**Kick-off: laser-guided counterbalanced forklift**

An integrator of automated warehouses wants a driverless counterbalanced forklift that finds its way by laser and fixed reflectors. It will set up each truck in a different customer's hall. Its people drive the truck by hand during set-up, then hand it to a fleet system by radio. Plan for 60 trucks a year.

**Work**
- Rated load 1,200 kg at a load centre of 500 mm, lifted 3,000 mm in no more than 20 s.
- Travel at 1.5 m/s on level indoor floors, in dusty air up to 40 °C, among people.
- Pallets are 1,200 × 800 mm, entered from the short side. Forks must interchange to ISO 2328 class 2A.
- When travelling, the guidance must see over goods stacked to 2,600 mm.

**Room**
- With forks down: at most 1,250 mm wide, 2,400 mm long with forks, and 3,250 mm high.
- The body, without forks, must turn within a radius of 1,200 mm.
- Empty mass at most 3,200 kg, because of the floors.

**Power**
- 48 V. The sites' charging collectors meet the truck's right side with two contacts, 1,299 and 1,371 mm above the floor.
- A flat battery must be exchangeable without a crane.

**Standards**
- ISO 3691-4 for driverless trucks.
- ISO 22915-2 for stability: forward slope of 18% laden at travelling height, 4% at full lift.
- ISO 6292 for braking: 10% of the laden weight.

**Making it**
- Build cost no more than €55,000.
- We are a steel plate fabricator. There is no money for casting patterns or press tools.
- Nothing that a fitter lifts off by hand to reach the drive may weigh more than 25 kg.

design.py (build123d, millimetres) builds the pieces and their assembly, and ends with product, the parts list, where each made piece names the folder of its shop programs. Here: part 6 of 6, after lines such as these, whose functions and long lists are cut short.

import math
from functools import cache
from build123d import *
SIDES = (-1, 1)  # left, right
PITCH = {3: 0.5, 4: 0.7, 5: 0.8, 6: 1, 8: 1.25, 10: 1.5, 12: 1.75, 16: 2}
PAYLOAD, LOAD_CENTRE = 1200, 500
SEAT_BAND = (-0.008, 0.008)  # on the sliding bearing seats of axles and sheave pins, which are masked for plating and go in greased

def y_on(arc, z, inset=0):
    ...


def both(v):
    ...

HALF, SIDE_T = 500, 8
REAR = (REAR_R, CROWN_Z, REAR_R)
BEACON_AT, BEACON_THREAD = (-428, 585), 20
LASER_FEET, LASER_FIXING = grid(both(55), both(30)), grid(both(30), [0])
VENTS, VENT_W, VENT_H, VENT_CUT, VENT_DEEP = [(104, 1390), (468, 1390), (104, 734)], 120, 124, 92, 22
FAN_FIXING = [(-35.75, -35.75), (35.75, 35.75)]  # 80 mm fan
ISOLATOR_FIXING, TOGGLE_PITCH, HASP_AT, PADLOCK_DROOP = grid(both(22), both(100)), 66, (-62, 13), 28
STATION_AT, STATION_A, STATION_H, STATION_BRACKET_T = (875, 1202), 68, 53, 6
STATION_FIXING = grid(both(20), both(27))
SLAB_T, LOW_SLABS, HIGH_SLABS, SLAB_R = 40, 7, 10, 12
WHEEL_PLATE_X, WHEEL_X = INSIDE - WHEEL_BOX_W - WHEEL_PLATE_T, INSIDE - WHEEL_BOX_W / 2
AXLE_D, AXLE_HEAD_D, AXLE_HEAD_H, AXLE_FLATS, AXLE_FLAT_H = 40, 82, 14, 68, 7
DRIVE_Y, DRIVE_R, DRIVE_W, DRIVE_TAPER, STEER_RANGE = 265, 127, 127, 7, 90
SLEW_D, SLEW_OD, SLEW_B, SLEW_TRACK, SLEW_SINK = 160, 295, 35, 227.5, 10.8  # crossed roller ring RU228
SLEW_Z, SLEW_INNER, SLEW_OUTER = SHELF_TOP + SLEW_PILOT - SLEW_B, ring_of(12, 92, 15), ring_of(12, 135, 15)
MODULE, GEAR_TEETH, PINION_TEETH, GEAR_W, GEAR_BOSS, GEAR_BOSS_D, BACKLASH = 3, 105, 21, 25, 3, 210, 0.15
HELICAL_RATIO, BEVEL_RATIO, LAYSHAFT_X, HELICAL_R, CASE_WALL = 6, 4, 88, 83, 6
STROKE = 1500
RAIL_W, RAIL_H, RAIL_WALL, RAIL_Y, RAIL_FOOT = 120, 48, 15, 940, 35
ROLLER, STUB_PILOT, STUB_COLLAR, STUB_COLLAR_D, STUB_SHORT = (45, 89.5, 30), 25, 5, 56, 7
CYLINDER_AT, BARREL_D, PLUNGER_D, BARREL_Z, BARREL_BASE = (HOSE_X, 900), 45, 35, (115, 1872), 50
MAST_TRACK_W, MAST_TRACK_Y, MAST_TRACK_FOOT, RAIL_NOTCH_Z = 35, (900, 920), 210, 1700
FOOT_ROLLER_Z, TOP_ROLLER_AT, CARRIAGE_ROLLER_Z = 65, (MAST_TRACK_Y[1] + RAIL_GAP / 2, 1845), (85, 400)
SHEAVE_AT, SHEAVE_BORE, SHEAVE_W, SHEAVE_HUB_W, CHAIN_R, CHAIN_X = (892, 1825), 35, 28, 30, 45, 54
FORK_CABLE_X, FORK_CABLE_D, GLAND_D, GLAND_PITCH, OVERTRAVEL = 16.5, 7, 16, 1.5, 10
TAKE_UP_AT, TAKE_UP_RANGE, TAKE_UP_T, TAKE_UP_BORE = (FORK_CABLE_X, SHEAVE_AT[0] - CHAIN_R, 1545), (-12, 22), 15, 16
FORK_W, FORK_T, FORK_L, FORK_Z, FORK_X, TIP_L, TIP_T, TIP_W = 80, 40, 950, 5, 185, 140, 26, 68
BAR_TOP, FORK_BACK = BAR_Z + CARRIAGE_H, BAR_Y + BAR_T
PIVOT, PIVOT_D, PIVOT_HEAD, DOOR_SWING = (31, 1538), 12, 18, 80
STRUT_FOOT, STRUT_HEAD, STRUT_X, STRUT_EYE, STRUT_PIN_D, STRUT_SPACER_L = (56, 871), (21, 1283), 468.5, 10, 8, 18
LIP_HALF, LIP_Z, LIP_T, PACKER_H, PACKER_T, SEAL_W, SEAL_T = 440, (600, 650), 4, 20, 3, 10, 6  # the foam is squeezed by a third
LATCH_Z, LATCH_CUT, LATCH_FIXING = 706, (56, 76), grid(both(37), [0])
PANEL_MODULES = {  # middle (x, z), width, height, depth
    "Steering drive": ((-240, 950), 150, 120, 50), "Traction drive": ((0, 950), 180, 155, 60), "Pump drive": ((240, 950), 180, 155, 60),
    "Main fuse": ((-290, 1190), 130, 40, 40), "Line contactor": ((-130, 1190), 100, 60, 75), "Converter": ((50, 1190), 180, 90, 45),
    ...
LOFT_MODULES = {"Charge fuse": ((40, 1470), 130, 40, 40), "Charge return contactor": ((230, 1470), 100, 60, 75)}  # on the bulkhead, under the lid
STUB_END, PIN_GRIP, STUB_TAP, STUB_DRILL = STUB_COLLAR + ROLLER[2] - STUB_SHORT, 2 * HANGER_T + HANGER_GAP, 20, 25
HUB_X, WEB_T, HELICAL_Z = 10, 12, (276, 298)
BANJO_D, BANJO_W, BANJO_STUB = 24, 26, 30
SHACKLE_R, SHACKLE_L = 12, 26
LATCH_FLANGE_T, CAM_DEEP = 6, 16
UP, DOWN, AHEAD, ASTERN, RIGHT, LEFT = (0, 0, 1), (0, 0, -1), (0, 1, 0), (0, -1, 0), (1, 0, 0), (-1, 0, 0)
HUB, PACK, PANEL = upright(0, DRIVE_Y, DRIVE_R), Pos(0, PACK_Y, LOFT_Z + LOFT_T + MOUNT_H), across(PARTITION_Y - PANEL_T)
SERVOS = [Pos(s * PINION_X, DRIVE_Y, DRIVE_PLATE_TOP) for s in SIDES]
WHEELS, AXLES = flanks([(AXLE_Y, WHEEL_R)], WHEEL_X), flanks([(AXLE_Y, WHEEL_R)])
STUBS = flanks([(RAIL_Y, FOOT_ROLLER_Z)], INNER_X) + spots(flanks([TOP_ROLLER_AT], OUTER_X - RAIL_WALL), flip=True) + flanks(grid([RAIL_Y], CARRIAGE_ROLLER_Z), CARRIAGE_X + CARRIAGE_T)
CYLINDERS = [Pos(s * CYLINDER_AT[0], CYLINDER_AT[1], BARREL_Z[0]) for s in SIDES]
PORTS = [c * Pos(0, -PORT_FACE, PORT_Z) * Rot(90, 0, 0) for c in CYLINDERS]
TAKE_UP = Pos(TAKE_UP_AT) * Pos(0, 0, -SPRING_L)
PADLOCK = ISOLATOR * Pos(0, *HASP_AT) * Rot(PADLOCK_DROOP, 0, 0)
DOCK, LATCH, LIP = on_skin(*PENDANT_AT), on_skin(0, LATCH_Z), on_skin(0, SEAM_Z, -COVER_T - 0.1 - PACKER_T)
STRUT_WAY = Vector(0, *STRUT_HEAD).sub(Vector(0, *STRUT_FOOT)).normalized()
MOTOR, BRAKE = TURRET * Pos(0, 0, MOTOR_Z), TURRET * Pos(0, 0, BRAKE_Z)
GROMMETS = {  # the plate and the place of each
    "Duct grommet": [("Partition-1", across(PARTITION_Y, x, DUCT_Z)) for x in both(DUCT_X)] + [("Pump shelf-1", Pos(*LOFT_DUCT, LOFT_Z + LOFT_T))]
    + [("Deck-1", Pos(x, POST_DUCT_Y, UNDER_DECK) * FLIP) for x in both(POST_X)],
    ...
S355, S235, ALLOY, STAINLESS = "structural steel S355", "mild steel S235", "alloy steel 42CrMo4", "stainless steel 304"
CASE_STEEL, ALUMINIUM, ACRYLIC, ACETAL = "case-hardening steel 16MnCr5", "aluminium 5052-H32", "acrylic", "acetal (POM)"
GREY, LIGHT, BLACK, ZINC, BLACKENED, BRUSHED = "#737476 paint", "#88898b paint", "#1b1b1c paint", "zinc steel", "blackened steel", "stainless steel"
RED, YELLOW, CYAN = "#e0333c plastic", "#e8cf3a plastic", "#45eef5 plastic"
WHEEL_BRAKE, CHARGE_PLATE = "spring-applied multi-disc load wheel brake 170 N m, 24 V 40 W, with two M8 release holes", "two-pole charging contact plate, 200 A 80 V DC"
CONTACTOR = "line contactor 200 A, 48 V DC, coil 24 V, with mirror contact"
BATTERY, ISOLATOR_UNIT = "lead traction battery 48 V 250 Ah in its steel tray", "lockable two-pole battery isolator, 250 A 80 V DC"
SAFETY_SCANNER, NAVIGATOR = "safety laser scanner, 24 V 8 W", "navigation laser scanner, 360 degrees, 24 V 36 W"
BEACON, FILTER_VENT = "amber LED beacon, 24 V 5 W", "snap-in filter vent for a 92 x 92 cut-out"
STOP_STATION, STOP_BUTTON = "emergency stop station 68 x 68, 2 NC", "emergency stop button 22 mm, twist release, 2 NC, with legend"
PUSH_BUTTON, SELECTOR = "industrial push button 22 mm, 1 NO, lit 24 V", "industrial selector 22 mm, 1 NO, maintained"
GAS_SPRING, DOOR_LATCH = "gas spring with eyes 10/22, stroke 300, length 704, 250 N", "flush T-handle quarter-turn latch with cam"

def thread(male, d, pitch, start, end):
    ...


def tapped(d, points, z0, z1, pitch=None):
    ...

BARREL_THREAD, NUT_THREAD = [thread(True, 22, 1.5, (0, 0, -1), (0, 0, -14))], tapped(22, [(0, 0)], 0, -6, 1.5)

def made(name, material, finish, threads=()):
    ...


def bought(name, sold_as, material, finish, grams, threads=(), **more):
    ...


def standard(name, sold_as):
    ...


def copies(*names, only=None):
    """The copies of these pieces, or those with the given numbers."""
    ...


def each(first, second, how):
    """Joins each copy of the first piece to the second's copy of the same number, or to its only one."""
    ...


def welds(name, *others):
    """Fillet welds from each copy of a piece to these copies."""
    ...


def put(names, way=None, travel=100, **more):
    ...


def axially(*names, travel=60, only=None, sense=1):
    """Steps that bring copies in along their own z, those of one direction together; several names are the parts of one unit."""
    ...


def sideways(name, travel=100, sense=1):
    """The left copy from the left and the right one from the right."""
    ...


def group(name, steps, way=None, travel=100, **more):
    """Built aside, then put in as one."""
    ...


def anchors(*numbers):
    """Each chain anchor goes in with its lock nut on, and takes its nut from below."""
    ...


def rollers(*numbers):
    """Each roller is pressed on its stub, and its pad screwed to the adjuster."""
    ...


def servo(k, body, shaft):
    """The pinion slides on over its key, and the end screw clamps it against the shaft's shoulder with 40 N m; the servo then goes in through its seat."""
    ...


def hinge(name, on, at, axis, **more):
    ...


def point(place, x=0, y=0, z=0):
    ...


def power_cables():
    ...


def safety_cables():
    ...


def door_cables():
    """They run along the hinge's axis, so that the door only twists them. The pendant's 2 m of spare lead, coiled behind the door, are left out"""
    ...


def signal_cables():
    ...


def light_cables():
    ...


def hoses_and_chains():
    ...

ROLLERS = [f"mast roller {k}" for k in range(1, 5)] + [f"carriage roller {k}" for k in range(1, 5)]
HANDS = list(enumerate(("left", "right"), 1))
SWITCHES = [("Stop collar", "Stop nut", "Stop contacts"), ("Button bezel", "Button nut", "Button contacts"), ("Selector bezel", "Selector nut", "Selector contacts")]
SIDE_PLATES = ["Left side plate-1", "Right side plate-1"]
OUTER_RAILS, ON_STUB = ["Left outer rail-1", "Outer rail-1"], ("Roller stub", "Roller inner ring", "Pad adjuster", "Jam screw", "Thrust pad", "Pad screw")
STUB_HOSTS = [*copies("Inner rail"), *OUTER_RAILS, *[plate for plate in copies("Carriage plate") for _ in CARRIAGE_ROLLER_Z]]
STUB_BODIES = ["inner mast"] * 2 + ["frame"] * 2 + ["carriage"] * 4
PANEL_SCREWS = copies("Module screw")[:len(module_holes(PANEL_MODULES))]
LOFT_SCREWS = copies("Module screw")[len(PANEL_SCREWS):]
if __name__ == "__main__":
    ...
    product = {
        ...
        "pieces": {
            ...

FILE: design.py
            **standard("Pack screw", "ISO4762 M8x16"),
            **bought("Pressure sensor", "two-channel safety pressure sensor G1/4, 250 bar, 24 V", "stainless steel", BRUSHED, 120, [thread(True, 13.2, 1.337, (0, 0, 0), (0, 0, -12))]),
            **bought("Isolator", ISOLATOR_UNIT, "PA6", "#45464a plastic", 1400, tapped(4, ISOLATOR_FIXING, -SIDE_T, -SIDE_T - 11)),

            **bought("Isolator toggle", ISOLATOR_UNIT, "PA6", RED, 12),
            **standard("Isolator screw", "ISO10642 M4x16"),
            **bought("Padlock", "lock-out padlock 38", "zinc", "black plastic", 90),
            **bought("Padlock shackle", "lock-out padlock 38", "steel", "chrome", 8),
            **bought("Charging plate", CHARGE_PLATE, "PA6", "#45464a plastic", 560, tapped(4, ISOLATOR_FIXING, -SIDE_T, -SIDE_T - 11)),
            **bought("Charging bar", CHARGE_PLATE, "brass", "brass", 120),
            **standard("Charging plate screw", "ISO10642 M4x16"),
            **made("Control panel", ALUMINIUM, "aluminium"),
            **standard("Panel screw", "ISO4762 M8x20"),
            **bought("Pump drive", "AC motor drive 48 V, 250 A peak, CAN, safe torque off, with valve output", "aluminium", "black plastic", 1900),
            **bought("Traction drive", "AC motor drive 48 V, 250 A peak, CAN, safe torque off", "aluminium", "black plastic", 1900),
            **bought("Steering drive", "servo drive 48 V, 50 A peak, CAN, safe torque off", "aluminium", "black plastic", 900),
            **bought("Main fuse", "fuse holder with slow strip fuse 160 A, 80 V DC", "PA6", "black plastic", 180),
            **bought("Steering fuse", "fuse holder with slow strip fuse 40 A, 80 V DC", "PA6", "black plastic", 90),
            **bought("Control fuse", "fuse holder with fuse 15 A, 80 V DC", "PA6", "black plastic", 90),
            **bought("Line contactor", CONTACTOR, "steel", "black plastic", 650),
            **bought("Return contactor", CONTACTOR, "steel", "black plastic", 650),
            **bought("Charge contactor", CONTACTOR, "steel", "black plastic", 650),
            **bought("Charge return contactor", CONTACTOR, "steel", "black plastic", 650),
            **bought("Charge fuse", "fuse holder with strip fuse 125 A, 80 V DC", "PA6", "black plastic", 180),
            **bought("Standby supply", "uninterruptible DC supply 24 V 8 A with NiMH pack 2 Ah and charger", "PC", "grey plastic", 800),
            **bought("Precharge resistor", "aluminium-clad resistor 47 ohm, 50 W", "aluminium", "aluminium", 70),
            **bought("Converter", "DC converter 48 to 24 V, 20 A", "aluminium", "aluminium", 900),
            **bought("Terminal strip", "fused terminal strip, 24 ways, 24 V", "PA6", "grey plastic", 350),
            **bought("Vehicle computer", "vehicle computer with CAN, Ethernet and Wi-Fi, 24 V 25 W", "aluminium", "#2d3f55 paint", 1400),
            **bought("Safety controller", "safety controller with speed, angle and position monitor and two-channel relay outputs 6 A, instant and off-delayed, 24 V 10 W", "PC", YELLOW, 900),
            **standard("Module screw", "ISO4762 M5x16"),
            **bought("Board spacer", "spacer sleeve 3.2 x 6 x 10", "PA6", "white plastic", 0.3),
            **made("Signal board", "FR4", "green plastic"),
            **standard("Board screw", "ISO4762 M3x20"),
            **bought("Scanner", SAFETY_SCANNER, "aluminium", YELLOW, 1000),
            **bought("Scanner window", SAFETY_SCANNER, "PC", "#77787a plastic", 200),
            **made("Scanner stand", S235, BLACK),
            **standard("Rear scanner screw", "ISO4762 M6x16"),
            **standard("Front scanner screw", "ISO4762 M6x16"),
            **made("Guard plate", S235, GREY),
            **made("Guard wall", S235, GREY),
            **made("Guard side", S235, GREY),
            **standard("Guard screw", "ISO4762 M6x16"),
            **made("Laser plate", STAINLESS, BRUSHED),
            **bought("Laser spacer", "spacer sleeve 5.3 x 12 x 20, with levelling shims", "aluminium", "aluminium", 4),
            **standard("Levelling screw", "ISO7380 M5x35"),
            **bought("Navigation laser", NAVIGATOR, "aluminium", "#7fbcc4 paint", 1900, tapped(6, LASER_FIXING, 0, 14)),
            **bought("Laser head", NAVIGATOR, "PC", "#262626 plastic", 150),
            **standard("Laser screw", "ISO4762 M6x16"),
            **bought("Beacon base", BEACON, "aluminium", "aluminium", 160, [thread(True, BEACON_THREAD, 1.5, (0, 0, 0), (0, 0, -12))]),
            **bought("Beacon lens", BEACON, "PC", "#ffb300 plastic", 90),
            **bought("Antenna", "Wi-Fi antenna, M16 stud", "ASA", "white plastic", 150, [thread(True, 16, PITCH[16], (0, 0, 0), (0, 0, -14))]),
            **standard("Antenna nut", "ISO4035 M16"),
            **bought("Height sensor", "laser distance sensor, 24 V 3 W", "aluminium", "#1c1c1c paint", 800),
            **standard("Height sensor screw", "ISO4762 M5x16"),
            **standard("Height sensor nut", "ISO4032 M5"),
            **bought("Duct grommet", "push-in grommet for a 70 mm hole", "rubber EPDM", "black rubber", 7),
            **bought("Outlet grommet", "push-in grommet for a 36 mm hole", "rubber EPDM", "black rubber", 4),
            **bought("Lead grommet", "push-in grommet for a 18 mm hole", "rubber EPDM", "black rubber", 1),
            **made("Arch lens", ACRYLIC, CYAN),
            **bought("Arch LED strip", "LED strip 24 V 10 W, cyan, 1 m", "copper on polyimide, potted in polyurethane", "white plastic", 70),
            **made("Side lens", ACRYLIC, CYAN),
            **bought("Side LED strip", "LED strip 24 V 3.5 W, cyan", "copper on polyimide, potted in polyurethane", "white plastic", 25),
            **made("Indicator lens", ACRYLIC, "#0c0c0c plastic"),
            **bought("Indicator LED strip", "LED strip 24 V 2 W, amber", "copper on polyimide, potted in polyurethane", "white plastic", 14),
            **bought("Stop station", STOP_STATION, "PC", YELLOW, 130, tapped(4, STATION_FIXING, -STATION_H, 10 - STATION_H)),
            **bought("Station collar", STOP_STATION, "PA6", "black plastic", 14),
            **bought("Station head", STOP_STATION, "PA6", RED, 9),
            **standard("Station screw", "ISO4762 M4x14"),
            **bought("Vent", FILTER_VENT, "ABS", "#9b9c9e plastic", 90, tapped(4, FAN_FIXING, -VENT_DEEP, 12 - VENT_DEEP)),
            **bought("Vent filter", FILTER_VENT, "foam", "black foam", 3),
            **bought("Fan", "axial fan 80 x 80 x 25, 24 V 2 W, 64 m3/h", "PBT", "black plastic", 80),
            **standard("Fan screw", "ISO4762 M4x35"),
            **made("Plaque", ALUMINIUM, "aluminium"),
            **made("Plaque face", ACRYLIC, "#dbe6e4 plastic"),
            **standard("Plaque screw", "ISO7380 M3x8"),
            **made("Edge rail", S235, BLACK),
            **bought("Safety edge", "self-adhesive safety edge 26 x 23, with a lead at each end", "rubber EPDM", "black rubber", 260),
            **standard("Edge screw", "ISO10642 M5x12"),
            **made("Wheel edge rail", S235, BLACK),
            **bought("Wheel edge", "self-adhesive safety edge 26 x 23, 8.2 kilohm", "rubber EPDM", "black rubber", 184),
            **standard("Wheel edge screw", "ISO10642 M5x16"),
            **bought("Static strap", "antistatic strap 20 x 3", "rubber", "#d8323c rubber", 10),
            **standard("Strap screw", "ISO7380 M6x16"),
            **made("Lid", S235, GREY),
            **bought("Lid spacer", "spacer sleeve 6.4 x 18 x 30", "aluminium", "aluminium", 18),
            **standard("Lid screw", "ISO7380 M6x40"),
            **made("Lower cover", S235, GREY),
            **made("Lip packer", S235, GREY),
            **made("Cover lip", S235, GREY),
            **made("Cover tab", S235, GREY),
            **made("Door", S235, GREY),
            **made("Door rib", S235, GREY),
            **made("Door brace", S235, GREY),
            **bought("Door seal", "self-adhesive open-cell PU foam strip 10 x 6, 4 kPa", "foam", "black foam", 2),
            **standard("High cover screw", "ISO4762 M5x30"),
            **standard("Low cover screw", "ISO7380 M5x25"),
            **made("Door stud", S235, GREY),
            **made("Strut pin", ALLOY, BLACKENED),
            **bought("Strut spacer", "spacer sleeve 8.2 x 15 x 18", "aluminium", "aluminium", 6),
            **made("Pivot pin", STAINLESS, BRUSHED),
            **standard("Pivot clip", "DIN6799 9"),
            **bought("Gas spring tube", GAS_SPRING, "steel", BLACK, 270),
            **bought("Gas spring rod", GAS_SPRING, "steel", "chrome", 236),
            **standard("Gas spring clip", "DIN6799 6"),
            **bought("Latch housing", DOOR_LATCH, "zinc", "#2b2b2d paint", 260, tapped(4, LATCH_FIXING, 0, LATCH_FLANGE_T - 1)),
            **bought("Latch handle", DOOR_LATCH, "zinc", "#2b2b2d paint", 50, tapped(6, [(0, 0)], -CAM_DEEP - 1.6, -4)),
            **bought("Latch cam", DOOR_LATCH, "steel", ZINC, 50),
            **standard("Cam washer", "ISO7089 M6"),
            **standard("Cam screw", "ISO4762 M6x12"),
            **standard("Door screw", "ISO7380 M4x6"),
            **made("Pendant dock", S235, BLACK),
            **made("Cable hook", S355, BLACK),
            **bought("Pendant", "manual control pendant, 24 V", "ABS", "#2c2c2e plastic", 750),
            **standard("Pendant magnet", "MAGNET 20x5"),
            **bought("Stop legend", STOP_BUTTON, "PC", YELLOW, 4),
            **bought("Stop collar", STOP_BUTTON, "PA6", YELLOW, 14, BARREL_THREAD),
            **bought("Stop head", STOP_BUTTON, "PA6", RED, 9),
            **bought("Stop nut", STOP_BUTTON, "PA6", "grey plastic", 3, NUT_THREAD),
            **bought("Stop contacts", STOP_BUTTON, "PA6", "grey plastic", 28),
            **bought("Button bezel", PUSH_BUTTON, "zinc", "chrome", 20, BARREL_THREAD),
            **bought("Blue cap", PUSH_BUTTON, "PC", "#5fd0ea plastic", 2.5),
            **bought("Green cap", PUSH_BUTTON, "PC", "#22d38f plastic", 2.5),
            **bought("Clear cap", PUSH_BUTTON, "PC", "#8d8d8d plastic", 2.5),
            **bought("Button nut", PUSH_BUTTON, "PA6", "grey plastic", 3, NUT_THREAD),
            **bought("Button contacts", PUSH_BUTTON, "PA6", "grey plastic", 30),
            **bought("Selector bezel", SELECTOR, "PA6", "black plastic", 12, BARREL_THREAD),
            **bought("Selector grip", SELECTOR, "PA6", "black plastic", 6),
            **bought("Selector key", SELECTOR, "zinc", "black plastic", 20),
            **bought("Selector nut", SELECTOR, "PA6", "grey plastic", 3, NUT_THREAD),
            **bought("Selector contacts", SELECTOR, "PA6", "grey plastic", 20),
        },
        "tolerances": {name: {"features": [{"at": (0, 0, z), "d": bore - 0.02, "size": SEAT_BAND}]}
                       for name, bore, z in (("Axle", AXLE_D, WHEEL_X - HALF), ("Sheave stub", SHEAVE_BORE, PIN_GRIP / 2))},
        "bodies": {
            "frame": ["Base plate-1"],
            "turret": copies("Slewing ring inner", "Ring gear", "Inner ring screw", "Gear case", "Traction stator", "Motor screw", "Brake body", "Encoder plate", "Brake screw",
                             "Traction encoder", "Encoder screw", "Arm post") + copies("Cable clip", "Cable clip screw", only=[2]),
            "traction": copies("Output shaft", "Drive wheel", "Drive tyre", "Wheel screw"),
            "layshaft": ["Layshaft-1"],
            "traction rotor": copies("Traction rotor", "Brake disc"),
            "steering pinion": copies("Steering shaft", "Pinion", "Pinion washer", "Pinion screw", only=[1]),
            "encoder pinion": ["Encoder shaft-1", *copies("Pinion", "Pinion washer", "Pinion screw", only=[2])],
            **{f"{hand} wheel": copies("Load wheel", "Load tyre", "Wheel brake discs", only=[k]) + copies("Wheel bearing outer", only=[2 * k - 1, 2 * k]) for k, hand in HANDS},
            "inner mast": copies("Inner rail", "Mast track", "Mast head", "Head band", "Foot tie", "Sheave hanger", "Sheave stub", "Sheave inner ring", "Sheave clip", "Keeper screw", "Cable sheave screw",
                                 "Plunger", "Plunger bolt", "Reflector", "Reflector screw") + copies(*ON_STUB, only=[1, 2]),
            "carriage": copies("Carriage plate", "Carriage bar", "Chain yoke", "Fork", "Fork lock screw", "Fork stop screw", "Pallet sensor", "Pallet sensor screw", "Wire eye") + ["Cable gland-2"]
            + copies(*ON_STUB, only=range(5, 9)) + copies("Chain anchor", "Anchor lock nut", "Anchor nut", "Lift chain", "Anchor pin", "Anchor pin clip", only=[3, 4]),
            **{name: [f"Mast roller-{k}"] for k, name in enumerate(ROLLERS, 1)},
            **{f"{hand} sheave": [f"Chain sheave-{k}"] for k, hand in HANDS},
            "cable sheave": ["Cable sheave-1"],
            "take-up": copies("Take-up sleeve", "Take-up clip", "Cable gland", only=[1]),
            "door": copies("Door", "Door rib", "Door brace", "Door stud", "Latch housing", "Door screw", "Pendant dock", "Cable hook", "Pendant", "Pendant magnet", "Stop legend", "Stop head", "Blue cap",
                           "Green cap", "Clear cap", "Selector grip", "Selector key", *sum(SWITCHES, ())) + copies("Gas spring clip", only=[3, 4]) + ["Lead grommet-5"],
            "latch": copies("Latch handle", "Latch cam", "Cam washer", "Cam screw"),
            **{f"{hand} spring {part}": [f"Gas spring {part}-{k}"] for k, hand in HANDS for part in ("rod", "tube")},
        },
        # Screws on the turret, pinions, wheels, mast, carriage and power pack go in with medium threadlocker
        "joins": [  # MAG fillet welds; TIG on stainless and on the door
            *welds("Drive wall", "Base plate-1", "Bulkhead-1", "Drive shelf-1"), *welds("Steering stop", "Drive wall-1"),
            *welds("Bulkhead", "Base plate-1", "Drive shelf-1", "Battery shelf-1", "Pump shelf-1", "Deck-1"),
            *welds("Partition", "Drive shelf-1", "Battery shelf-1", "Pump shelf-1", "Deck-1"), *welds("Battery guide", "Battery shelf-1"),
            *[join for name in ("Base plate", "Bulkhead", "Drive shelf", "Partition", "Deck") for join in welds(name, *SIDE_PLATES)],
            *welds("Wheel plate", "Bulkhead-1", "Base plate-1"), *welds("Wheel box back", "Base plate-1"), *each("Wheel box back", "Wheel plate", "weld"), *each("Scanner arm", "Wheel plate", "weld"),
            *[[fender, f"Wheel plate-{k % 2 + 1}", "weld"] for k, fender in enumerate(copies("Scanner fender"))], *welds("Take-up bracket", "Bulkhead-1"),
            *welds("Station bracket", "Bulkhead-1"), *welds("Cross tube", "Post cheek-1", "Post cheek-2"), *welds("Post cheek", "Deck-1", "Sensor plate-1"),
            *each("Post back", "Post cheek", "weld"), *each("Post front", "Post cheek", "weld"), *welds("Antenna bridge", "Sensor plate-1"),
            *[[f"{name}-{k}", plate, "weld"] for name in ("Post back", "Post front") for k, plate in enumerate(SIDE_PLATES, 1)],
            *welds("Mast tie", *OUTER_RAILS), *welds("Top tie", *OUTER_RAILS, "Anchor plate-1"),
            *[[f"Cylinder {name}-{k}", rail, "weld"] for name in ("lug", "clamp") for k, rail in enumerate(OUTER_RAILS, 1)], *each("Cylinder clamp", "Cylinder barrel", "clamp"),
            *welds("Inner rail", "Mast head-1", "Head band-1", "Foot tie-1"), *each("Mast track", "Inner rail", "weld"), *welds("Mast head", "Head band-1"), *welds("Sheave hanger", "Mast head-1", "Head band-1"),
            *[[stub, host, "weld"] for stub, host in zip(copies("Roller stub"), STUB_HOSTS)],
            *each("Roller inner ring", "Roller stub", "press"), *each("Wheel bearing outer", "Load wheel", "press"),
            *welds("Carriage plate", *copies("Carriage bar", "Chain yoke")), ["Chain yoke-1", "Carriage bar-1", "weld"],
            *welds("Guard plate", "Guard wall-1", *copies("Guard side")), *welds("Cover tab", "Lower cover-1"), *welds("Lip packer", "Lower cover-1", "Cover lip-1"),
            *welds("Door rib", "Door-1"), *welds("Door brace", "Door-1", *copies("Door rib")), *each("Door stud", "Door rib", "weld"), *welds("Cable hook", "Pendant dock-1"),
            *each("Pendant magnet", "Pendant", "glue"), *each("Pendant magnet", "Pendant dock", "magnet"),
            # The lenses are bonded with elastic acrylic foam tape, 0.6 thick, which follows their growth in the warm; its thickness is left out
            *each("Arch lens", "Post back", "glue"), *[j for name in ("Arch", "Side", "Indicator") for j in each(f"{name} LED strip", f"{name} lens", "glue")],
            *[[f"{name} lens-{k}", plate, "glue"] for name in ("Side", "Indicator") for k, plate in enumerate(SIDE_PLATES, 1)],
            *[[vent, SIDE_PLATES[k // len(VENTS)], "snap"] for k, vent in enumerate(copies("Vent"))],
            ["Plaque face-1", "Plaque-1", "glue"], *each("Safety edge", "Edge rail", "glue"), *each("Wheel edge", "Wheel edge rail", "glue"), ["Door seal-1", "Cover lip-1", "glue"],
            ["Padlock shackle-1", "Isolator-1", "linked"], *each("Isolator toggle", "Isolator", "press"),  # push-on handles; their shafts are inside the unit
            *[[grommet, plate, "press"] for name, seats in GROMMETS.items() for grommet, (plate, _) in zip(copies(name), seats)],
            *[[roller, guide, "rests"] for roller in copies("Battery roller") for guide in copies("Battery guide")], *[["Battery tray-1", roller, "rests"] for roller in copies("Battery roller")],
        ],
        "joints": [
            {**hinge("steering", "frame", (0, DRIVE_Y, SLEW_Z + SLEW_B / 2), UP, range=both(STEER_RANGE)), "moves": "turret"},
            hinge("traction", "turret", HUB.position, LEFT),
            hinge("layshaft", "turret", (LAYSHAFT_X, DRIVE_Y, HELICAL_Z[0]), UP),
            hinge("traction rotor", "turret", MOTOR.position, UP),
            *[hinge(name, "frame", place.position, UP) for name, place in zip(("steering pinion", "encoder pinion"), SERVOS)],
            *[hinge(f"{hand} wheel", "frame", WHEELS[k - 1].position, LEFT) for k, hand in HANDS],
            {"name": "mast", "type": "slide", "on": "frame", "moves": "inner mast", "at": (0, RAIL_Y, TOP_ROLLER_AT[1]), "axis": UP, "range": [0, STROKE]},
            {"name": "carriage", "type": "slide", "on": "inner mast", "moves": "carriage", "at": (0, RAIL_Y, CARRIAGE_ROLLER_Z[1]), "axis": UP, "range": [0, STROKE]},
            *[hinge(name, body, point(stub, z=STUB_COLLAR + ROLLER[2] / 2), RIGHT) for name, body, stub in zip(ROLLERS, STUB_BODIES, STUBS)],
            *[hinge(f"{hand} sheave", "inner mast", (SIDES[k - 1] * CHAIN_X, *SHEAVE_AT), RIGHT) for k, hand in HANDS],
            hinge("cable sheave", "inner mast", (FORK_CABLE_X, *SHEAVE_AT), RIGHT),
            {"name": "take-up", "type": "slide", "on": "frame", "moves": "take-up", "at": TAKE_UP_AT, "axis": UP, "range": TAKE_UP_RANGE, "holds_by": "load"},  # the cable holds it against its spring
            hinge("door", "frame", (0, *PIVOT), LEFT, range=[0, DOOR_SWING], after={"latch": 90}, holds_by=["Latch cam-1", "Cover lip-1"]),
            hinge("latch", "door", LATCH.position, Plane(LATCH).z_dir, range=[0, 90], holds_by=["Latch cam-1", "Cover lip-1"]),
            *[hinge(f"{hand} spring rod", "frame", (SIDES[k - 1] * STRUT_X, *STRUT_FOOT), RIGHT) for k, hand in HANDS],
            *[{"name": f"{hand} spring tube", "type": "slide", "on": f"{hand} spring rod", "moves": f"{hand} spring tube", "at": (SIDES[k - 1] * STRUT_X, *STRUT_HEAD),
               "axis": tuple(STRUT_WAY), "range": [0, 290]} for k, hand in HANDS],
        ],
        "loops": [{"between": [f"{hand} spring tube", "door"], "at": (SIDES[k - 1] * STRUT_X, *STRUT_HEAD), "axis": RIGHT} for k, hand in HANDS],
        "stops": [{"joint": "mast", "at": 0, "between": ["Plunger-1", "Cylinder barrel-1"]}, {"joint": "mast", "at": STROKE, "between": ["Plunger-1", "Cylinder barrel-1"]},
                  *[{"joint": "take-up", "at": at, "between": [copy, "Take-up bracket-1"]} for at, copy in zip(TAKE_UP_RANGE, copies("Take-up clip", "Take-up sleeve"))]],
        "springs": [{"copy": "Take-up spring-1", "from": ["frame", TAKE_UP_AT], "to": ["take-up", point(TAKE_UP)]}],
        "couples": [
            {"follows": "carriage", "drive": "mast", "ratio": 1, "cable": True},  # the two lift chains, whose runs are listed as cables
            {"follows": "layshaft", "drive": "traction", "ratio": BEVEL_RATIO, "between": ["Layshaft-1", "Output shaft-1"], "unit": True},
            {"follows": "traction rotor", "drive": "layshaft", "ratio": -HELICAL_RATIO, "between": ["Traction rotor-1", "Layshaft-1"], "unit": True},
            *[{"follows": name, "drive": "steering", "ratio": -GEAR_TEETH / PINION_TEETH, "between": [pinion, "Ring gear-1"]}
              for name, pinion in zip(("steering pinion", "encoder pinion"), copies("Pinion"))],
        ],
        "drives": [
            {"joint": "traction", "by": ["Traction stator-1", "Traction rotor-1"], "rated": 234, "peak": 560, "speed": 677, "brake": True},  # 10.6 N m x 24 x 0.92; 1.5 m/s
            {"joint": "steering", "by": ["Steering motor-1", "Steering shaft-1"], "rated": 480, "peak": 760, "speed": 60},  # 2.4 N m x 50 x 5 x 0.8; its drive limits the peak
            {"joint": "mast", "by": ["Cylinder barrel-1", "Plunger-1"], "rated": 30800, "peak": 34600, "speed": 100, "brake": True},
        ],
        "tools": [{"on": "Fork-1", "at": (0, FORK_BACK + FORK_T + LOAD_CENTRE, FORK_Z + FORK_T), "payload_kg": PAYLOAD}],
        "carries": [{"on": copies("Fork"), "newtons": round(9.81 * PAYLOAD)}],
        "rolls": {"along": AHEAD, "wheels": [["traction", "Drive tyre-1"], ["left wheel", "Load tyre-1"], ["right wheel", "Load tyre-2"]], "driven_by": "traction"},
        # 48 V, 250 A peak: battery, plug, isolator, 160 A slow fuse, line contactor, the pump and traction drives, and back through the return contactor; 35 mm2.
        # The return contactor closes first, and the 47 ohm resistor across the line contactor charges the drives before that one closes.
        # The steering drive branches off through a 40 A fuse; 10 mm2. Neither pole touches the chassis, which the strap earths.
        # Charging, 48 V 100 A, 35 mm2: from the plate on the right side to the isolator, plus through the charge contactor and the main fuse, minus through the charge return
        # contactor and a 125 A fuse. Both contactors close only while the truck stands docked.
        # 24 V, 20 A: converter, fed ahead of the contactors through a 15 A fuse and 2.5 mm2, then the fused terminal strip, which feeds computer, signal board and standby supply.
        # The standby supply feeds the safety controller with its sensors and brake outputs, 7 A, and carries them for 15 minutes without the battery.
        # Traction motor: traction drive, three 25 mm2 torsion leads in the arch over the turret. Its encoder: one output to that drive, one to the safety controller.
        # Steering motor and resolver: steering drive, one hybrid cable. Steering encoder: safety controller, one lead for each channel.
        # Pump motor: pump drive, three 25 mm2 leads. Its encoder and the lowering valve's coil: that drive's signal plug; safe torque off cuts the coil too.
        # Three scanners, three stop buttons and the safety edges, two in series on each flank: two-channel inputs of the safety controller. A stop opens the contactors, sets safe torque off at
        # all three drives, and cuts the motor's brake and the two wheel brakes (24 V, 5 A in all), which hang on its own relays. Above 500 of lift the wheel brakes are cut 1 s
        # later, when the truck stands. Ordinary stops and starts are ramped by the traction drive at 0.5 m/s2, and at 0.25 above that height.
        # Height encoder and pressure sensor: safety controller. Above 500 of lift it allows 0.3 m/s; it stops lifting over 1,039 kg,
        # or over 1,250 when the load is booked with its centre within 500, and it stops lowering when the chains go slack.
        # No scanner sees the flanks, so it also limits the speed by the steering angle: the safety edges swing out at 0.1 m/s at most, and stop within their 23 of travel.
        # Only in turning places that are kept clear of people does it allow 0.3 m/s there.
        # To tow a dead truck, a key selector and the pendant's lever lift all three brakes from the standby supply; failing that, the motor brake's lever and the release screws do.
        # Push buttons, selectors and pendant: safety controller, through the door's loop.
        # Navigation laser, antenna, height sensor, pallet sensor and the drives' CAN bus: the computer's sockets; the sensors take their 24 V there.
        # Light strips, indicators, beacon and two fans: the signal board's six outputs, 1 A each, switched by the computer.
        "cables": power_cables() + safety_cables() + door_cables() + signal_cables() + light_cables() + hoses_and_chains(),
        "order": [
            # the chassis is welded with a mandrel through the four axle holes, and coated
            put("Base plate-1"), put("Bulkhead-1", UP), put(copies("Drive wall"), UP, 300), put("Steering stop-1", ASTERN, 400), put("Drive shelf-1", ASTERN, 800),
            put("Partition-1", UP, 1200), put("Battery shelf-1", UP, 1100), put(copies("Battery guide"), UP, 1100), put("Pump shelf-1", UP, 400), put("Deck-1", UP),
            put(copies("Wheel plate"), AHEAD, 200), put(copies("Wheel box back"), DOWN), put(copies("Station bracket", "Scanner arm", "Scanner fender", "Take-up bracket"), AHEAD),
            *group("arch", [put("Post cheek-1"), put(copies("Cross tube"), RIGHT), put("Post cheek-2", RIGHT), put(copies("Post back"), ASTERN),
                            put(copies("Post front"), AHEAD), put("Sensor plate-1", UP), put("Antenna bridge-1", UP)], UP),
            put(SIDE_PLATES[0], LEFT), put(SIDE_PLATES[1], RIGHT),
            # load wheels
            *[step for k, hand in HANDS for step in group(f"{hand} wheel", [
                put(copies("Load wheel", "Load tyre", only=[k])), *axially("Wheel bearing outer", "Wheel bearing inner", only=[2 * k - 1], sense=-1),
                *axially("Bearing spacer", only=[k], travel=90), *axially("Wheel bearing outer", "Wheel bearing inner", only=[2 * k]),
                *axially("Wheel brake", "Wheel brake discs", only=[k], sense=-1, travel=80)], AHEAD, 300)],
            *axially("Axle", travel=150), *axially("Wheel brake screw"), *axially("Axle nut", travel=20), *axially("Lead grommet", only=[6, 7]),
            put("Left cheek-1", LEFT), put("Right cheek-1", RIGHT), *axially("Cheek screw"),
            # drive unit
            *group("drive", [
                put("Drive plate-1"), put(copies("Slewing ring outer", "Slewing ring inner"), DOWN), *axially("Outer ring screw"), put("Ring gear-1", DOWN),
                *servo(1, "Steering motor", "Steering shaft"), *servo(2, "Steering encoder", "Encoder shaft"), *axially("Servo screw", travel=330),
                put(copies("Gear case", "Layshaft", "Output shaft"), DOWN, 120), *axially("Inner ring screw", travel=120),
                put(copies("Traction stator", "Traction rotor", "Brake body", "Brake disc"), UP, 170), *axially("Motor screw", travel=280),
                put("Encoder plate-1", UP), *axially("Brake screw", travel=100), put("Traction encoder-1", UP), *axially("Encoder screw"),
                *axially("Arm post", travel=20), *axially("Cable clip", only=[2]), *axially("Cable clip screw", only=[2]),
                put(copies("Drive wheel", "Drive tyre"), LEFT, 300), *axially("Wheel screw", travel=300)], ASTERN, 600),
            *axially("Drive plate screw", travel=450),
            # counterweight
            *[put(copies("Low counterweight", only=[2 * k + 1, 2 * k + 2]), ASTERN, 800) for k in range(LOW_SLABS)],
            put(copies("Counterweight screw", only=[1, 3]), path=[(0, 0, 360), (0, -450, 0)]),
            *[put(f"Counterweight screw-{2 * k}", path=[(0, 0, 600), (SIDES[k - 1] * 200, 0, 0)]) for k, _ in HANDS],
            *[put(copies("High counterweight", only=[2 * k + 1, 2 * k + 2]), ASTERN, 400) for k in range(HIGH_SLABS)], *[put(slab, ASTERN, 400) for slab in copies("Rear counterweight")],
            *axially("Counterweight rod", travel=450), *axially("Counterweight washer"), *axially("Counterweight nut"),
            # scanners, side fittings and power pack
            *axially("Duct grommet", only=[3], travel=400), *axially("Outlet grommet"),
            put("Scanner stand-1", ASTERN, 200), *axially("Guard screw", only=[1, 2], travel=30), put(copies("Scanner", "Scanner window", only=[1]), ASTERN, 200), *axially("Rear scanner screw"),
            *group("guard", [put("Guard plate-1"), put("Guard wall-1", UP), put(copies("Guard side"), UP), put("Guard plate-2", UP)], ASTERN, 200),
            put(copies("Guard screw", only=[3, 4]), path=[(0, 0, 50), (0, -200, 0)]),
            *axially("Stop station", "Station collar", "Station head"), *axially("Station screw", travel=30),
            *axially("Vent", "Vent filter"), *axially("Fan", sense=-1), *axially("Fan screw"),
            put("Isolator-1", path=[(200, 0, 0), (0, 0, 400)]), *axially("Isolator screw"),
            put("Padlock shackle-1", turn={"at": tuple((PADLOCK * Pos(0, 0, SHACKLE_R)).position), "axis": ASTERN, "angle": 90 - PADLOCK_DROOP}, path=[(0, 0, 28), (-80, 0, 0)]),
            *axially("Padlock"), *axially("Isolator toggle"),
            put(copies("Charging plate", "Charging bar"), path=[(-200, 0, 0), (0, 0, 400)]), *axially("Charging plate screw"),
            put(copies(*LOFT_MODULES), path=[(0, -120, 0), (0, 0, 300)]), put(LOFT_SCREWS, path=[(0, -120, 0), (0, 0, 300)]), *axially("Rubber mount", travel=400),
            *group("power pack", [put("Valve block-1"), put("Pump motor-1", RIGHT, 120), *axially("Pump screw", travel=200), put("Oil tank-1", LEFT), *axially("Tank screw", travel=300),
                                  *axially("Pressure sensor")], UP, 400),
            *axially("Pack screw", travel=400),
            *axially("Battery plug"), *axially("Plug screw"), put(copies("Battery roller"), UP, 90), put("Battery chock-2", UP, 100), *axially("Chock screw", only=[3, 4], travel=90),
            # mast
            *group("outer mast", [
                put("Mast tie-1"), put(OUTER_RAILS, AHEAD), put(["Mast tie-2", "Top tie-1"], ASTERN), put("Anchor plate-1", UP, 150), *sideways("Cylinder lug"), *sideways("Cylinder clamp"),
                *rollers(3, 4), *axially("Wear plug"), *axially("Wear plug nut"), put(copies("Cylinder barrel", "Plunger"), UP, 1800), *axially("Barrel screw"), *axially("Clamp screw"),
                *axially("Hose banjo"), *axially("Burst valve"), *anchors(1, 2), *axially("Lead grommet", only=[8])], AHEAD, 400),
            *axially("Mast screw", travel=200),
            *group("take-up", [put("Take-up sleeve-1"), *axially("Cable gland", only=[1]), put("Take-up spring-1", UP)], path=[(0, 0, -60), (0, 200, 0)]), put("Take-up clip-1", LEFT, 30),
            # The inner mast comes in raised, with its foot rollers through the outer rails' notches, and is lowered on to the plungers.
            # Their bolts are tightened while it leans on its top rollers, so that the cylinders take no side load. The pads are set last, over the whole stroke.
            *group("inner mast", [
                put("Mast head-1"), put(copies("Inner rail"), AHEAD), put("Head band-1", ASTERN), put("Foot tie-1", ASTERN), *sideways("Mast track"),
                put(copies("Sheave hanger"), AHEAD, 200), *rollers(1, 2), put(copies("Chain sheave", "Sheave inner ring"), AHEAD, 200),
                *[put(f"Sheave stub-{k}", path=[(-SIDES[k - 1] * (PIN_GRIP + 5), 0, 0), (0, 150, 0)]) for k, _ in HANDS],
                *[put(f"Keeper screw-{k}", path=[(-SIDES[k - 1] * 15, 0, 0), (0, 150, 0)]) for k, _ in HANDS],
                *[put(f"Sheave clip-{k}", path=[(SIDES[k - 1] * 10, 0, 0), (0, 0, -150), (-SIDES[k - 1] * 10, 0, -50), (0, 150, 0)]) for k, _ in HANDS],
                *group("cable sheave", [put("Cable sheave screw-1"), put("Cable sheave-1", RIGHT)], path=[(-14, 0, 0), (0, 150, 0)]),
                *group("carriage", [
                    put("Carriage bar-1"), put(copies("Carriage plate"), ASTERN), put("Carriage bar-2", AHEAD), put("Chain yoke-1", ASTERN, 150), *rollers(5, 6, 7, 8),
                    *anchors(3, 4), *axially("Cable gland", only=[2]), put("Pallet sensor-1", DOWN), *axially("Pallet sensor screw"), *axially("Wire eye"),
                    *sideways("Fork", 250), *axially("Fork lock screw"), *axially("Fork stop screw")], DOWN, 520)], path=[(0, 0, RAIL_NOTCH_Z + 50 - FOOT_ROLLER_Z), (0, 300, 0)]),
            *axially("Plunger bolt", travel=80), put("Reflector-1", UP), *axially("Reflector screw"), *axially("Height encoder"), *axially("Height encoder screw"),
            put(copies("Scanner", "Scanner window", only=[2, 3]), AHEAD, 200), *axially("Front scanner screw"),
            # electrics
            *axially("Duct grommet", only=[1, 2, 4, 5], travel=30), *axially("Lead grommet", only=[1, 2, 3], travel=20),
            put("Control panel-1", path=[(0, -20, 0), (0, 0, 30), (0, -400, 0)]), *axially("Panel screw", travel=400), put(copies(*PANEL_MODULES), ASTERN, 400), put(PANEL_SCREWS, ASTERN, 400),

            *axially("Board spacer", travel=400), *axially("Signal board", travel=400), *axially("Board screw", travel=400),
            *axially("Lead post", travel=300), *axially("Cable clip", only=[1], travel=300), *axially("Cable clip screw", only=[1], travel=300),
            *group("laser", [put(copies("Navigation laser", "Laser head")), put("Laser plate-1", DOWN), *axially("Laser screw"), put(copies("Laser spacer"), DOWN)], UP), *axially("Levelling screw", travel=200),
            *axially("Beacon base", "Beacon lens"), *axially("Antenna"), put("Antenna nut-1", path=[(0, 0, -15), (0, -100, 0)]),
            *[step for k, hand in HANDS for name, way in (("Arch", (0, -0.92, 0.39)), ("Side", (SIDES[k - 1], 0, 0)), ("Indicator", (SIDES[k - 1], 0, 0)))
              for step in group(f"{hand} {name.lower()} light", [put(f"{name} lens-{k}"), put(f"{name} LED strip-{k}", tuple(-v for v in way))], way)],
            *axially("Edge rail"), *axially("Edge screw"), *axially("Safety edge"), *axially("Wheel edge rail"), *axially("Wheel edge screw"), *axially("Wheel edge"), *axially("Plaque"), *axially("Plaque screw"), *axially("Plaque face"),
            put("Static strap-1", ASTERN), *axially("Strap screw", travel=30),
            # battery and covers
            put(copies("Battery tray", "Battery cells"), LEFT, 1000), put("Battery chock-1", path=[(0, 0, 100), (-100, 0, 0)]), *axially("Chock screw", only=[1, 2], travel=90),
            *axially("Lid spacer", travel=20),
            *group("lid", [put("Lid-1"), *axially("Lead grommet", only=[4]), *axially("Height sensor"), *axially("Height sensor screw"), *axially("Height sensor nut")], UP, 40), *axially("Lid screw"),
            *group("cover", [put("Lower cover-1"), put(copies("Cover tab"), AHEAD), put("Lip packer-1", AHEAD), put("Cover lip-1", AHEAD), *axially("Door seal")], ASTERN, 200),
            put(copies("High cover screw"), path=[(0, 0, 300), (0, -200, 0)]), *axially("Low cover screw", travel=30),
            put(copies("Strut spacer"), ASTERN, 200),
            # The door is hooked in with its cam over the lip, and then pinned.
            *group("door", [
                put("Door-1"), put(copies("Door rib"), AHEAD), put(copies("Door brace"), AHEAD), *axially("Door stud"),
                *[put(copies("Gas spring tube", "Gas spring rod", only=[k]), path=[(-15 * SIDES[k - 1], 0, 0), (0, 100, 0)]) for k, _ in HANDS],
                put(copies("Gas spring clip", only=[3, 4]), DOWN, 20),
                *axially("Latch housing", "Latch handle"),
                *group("dock", [put("Pendant dock-1"), put("Cable hook-1", DOWN)], ASTERN), *axially("Door screw"), *axially("Lead grommet", only=[5]),
                *group("pendant", [put("Pendant-1"), *axially("Pendant magnet", sense=-1)], ASTERN), *axially("Stop legend"),
                *axially("Latch cam", sense=-1), *axially("Cam washer"), *axially("Cam screw"),
                *[step for barrel, nut, contacts in SWITCHES for step in (*axially(barrel), *axially(nut, sense=-1), *axially(contacts, sense=-1))],
                *[step for name in ("Stop head", "Blue cap", "Green cap", "Clear cap", "Selector grip", "Selector key") for step in axially(name)]],
                path=[(0, -2.3, 22), (0, -200, 0)], turn={"at": (0, y_on(REAR, LIP_Z[1] - 8), LIP_Z[1] - 8), "axis": RIGHT, "angle": 3}),
            *axially("Pivot pin"), put(copies("Pivot clip"), DOWN, 25),
            *axially("Strut pin", sense=-1), put(copies("Gas spring clip", only=[1, 2]), DOWN, 20),
        ],
        "show": [
            {"move": {"traction": 320}, "seconds": 1.3}, {"light": True, "seconds": 0.2}, {"move": {"mast": STROKE}, "seconds": 2}, {"move": {"mast": 100}, "seconds": 1.3},
            {"move": {"traction": 0}, "seconds": 1}, {"move": {"steering": 90}, "seconds": 0.7}, {"move": {"steering": 0, "mast": 0}, "seconds": 0.6},
        ],
        # For level floors. With the rated load it stands a forward slope of 18% at travelling height and 7.9% at full height (ISO 22915-2: 18 and 4). Empty it stands 20% sideways,
        # and 15% with the mast up; the speed limit in turns asks 6% at most.
        # Laden, the wheel brakes (2.5 kN) and the motor's brake (1.5 kN, against 2.0 of grip) give 10% of its weight (ISO 6292: 10): it stops from 1.5 m/s in 1.15 m.
        # Raised, the motor's brake alone gives 3.8%, and stops it from 0.3 m/s in 0.12 m. The drive wheel carries 1,860 kg empty, and 2,270 at the most.
        "spec": {"size": [None, None, 2915], "grams": 2_500_000, "volts": 48, "watts": 8500,
                 "flows": [{"of": "oil", "bar": 160, "bore": 4, "in": point(port, 0, BANJO_STUB - 2, BANJO_W - 8), "out": point(barrel, z=BARREL_BASE - 2)}
                           for port, barrel in zip(PORTS, CYLINDERS)],
                 "loads": [{"on": fork, "newtons": round(9.81 * PAYLOAD / 2), "way": DOWN, "at": (s * FORK_X, FORK_BACK + FORK_T + LOAD_CENTRE, FORK_Z + FORK_T)} for fork, s in zip(copies("Fork"), SIDES)]},
    }
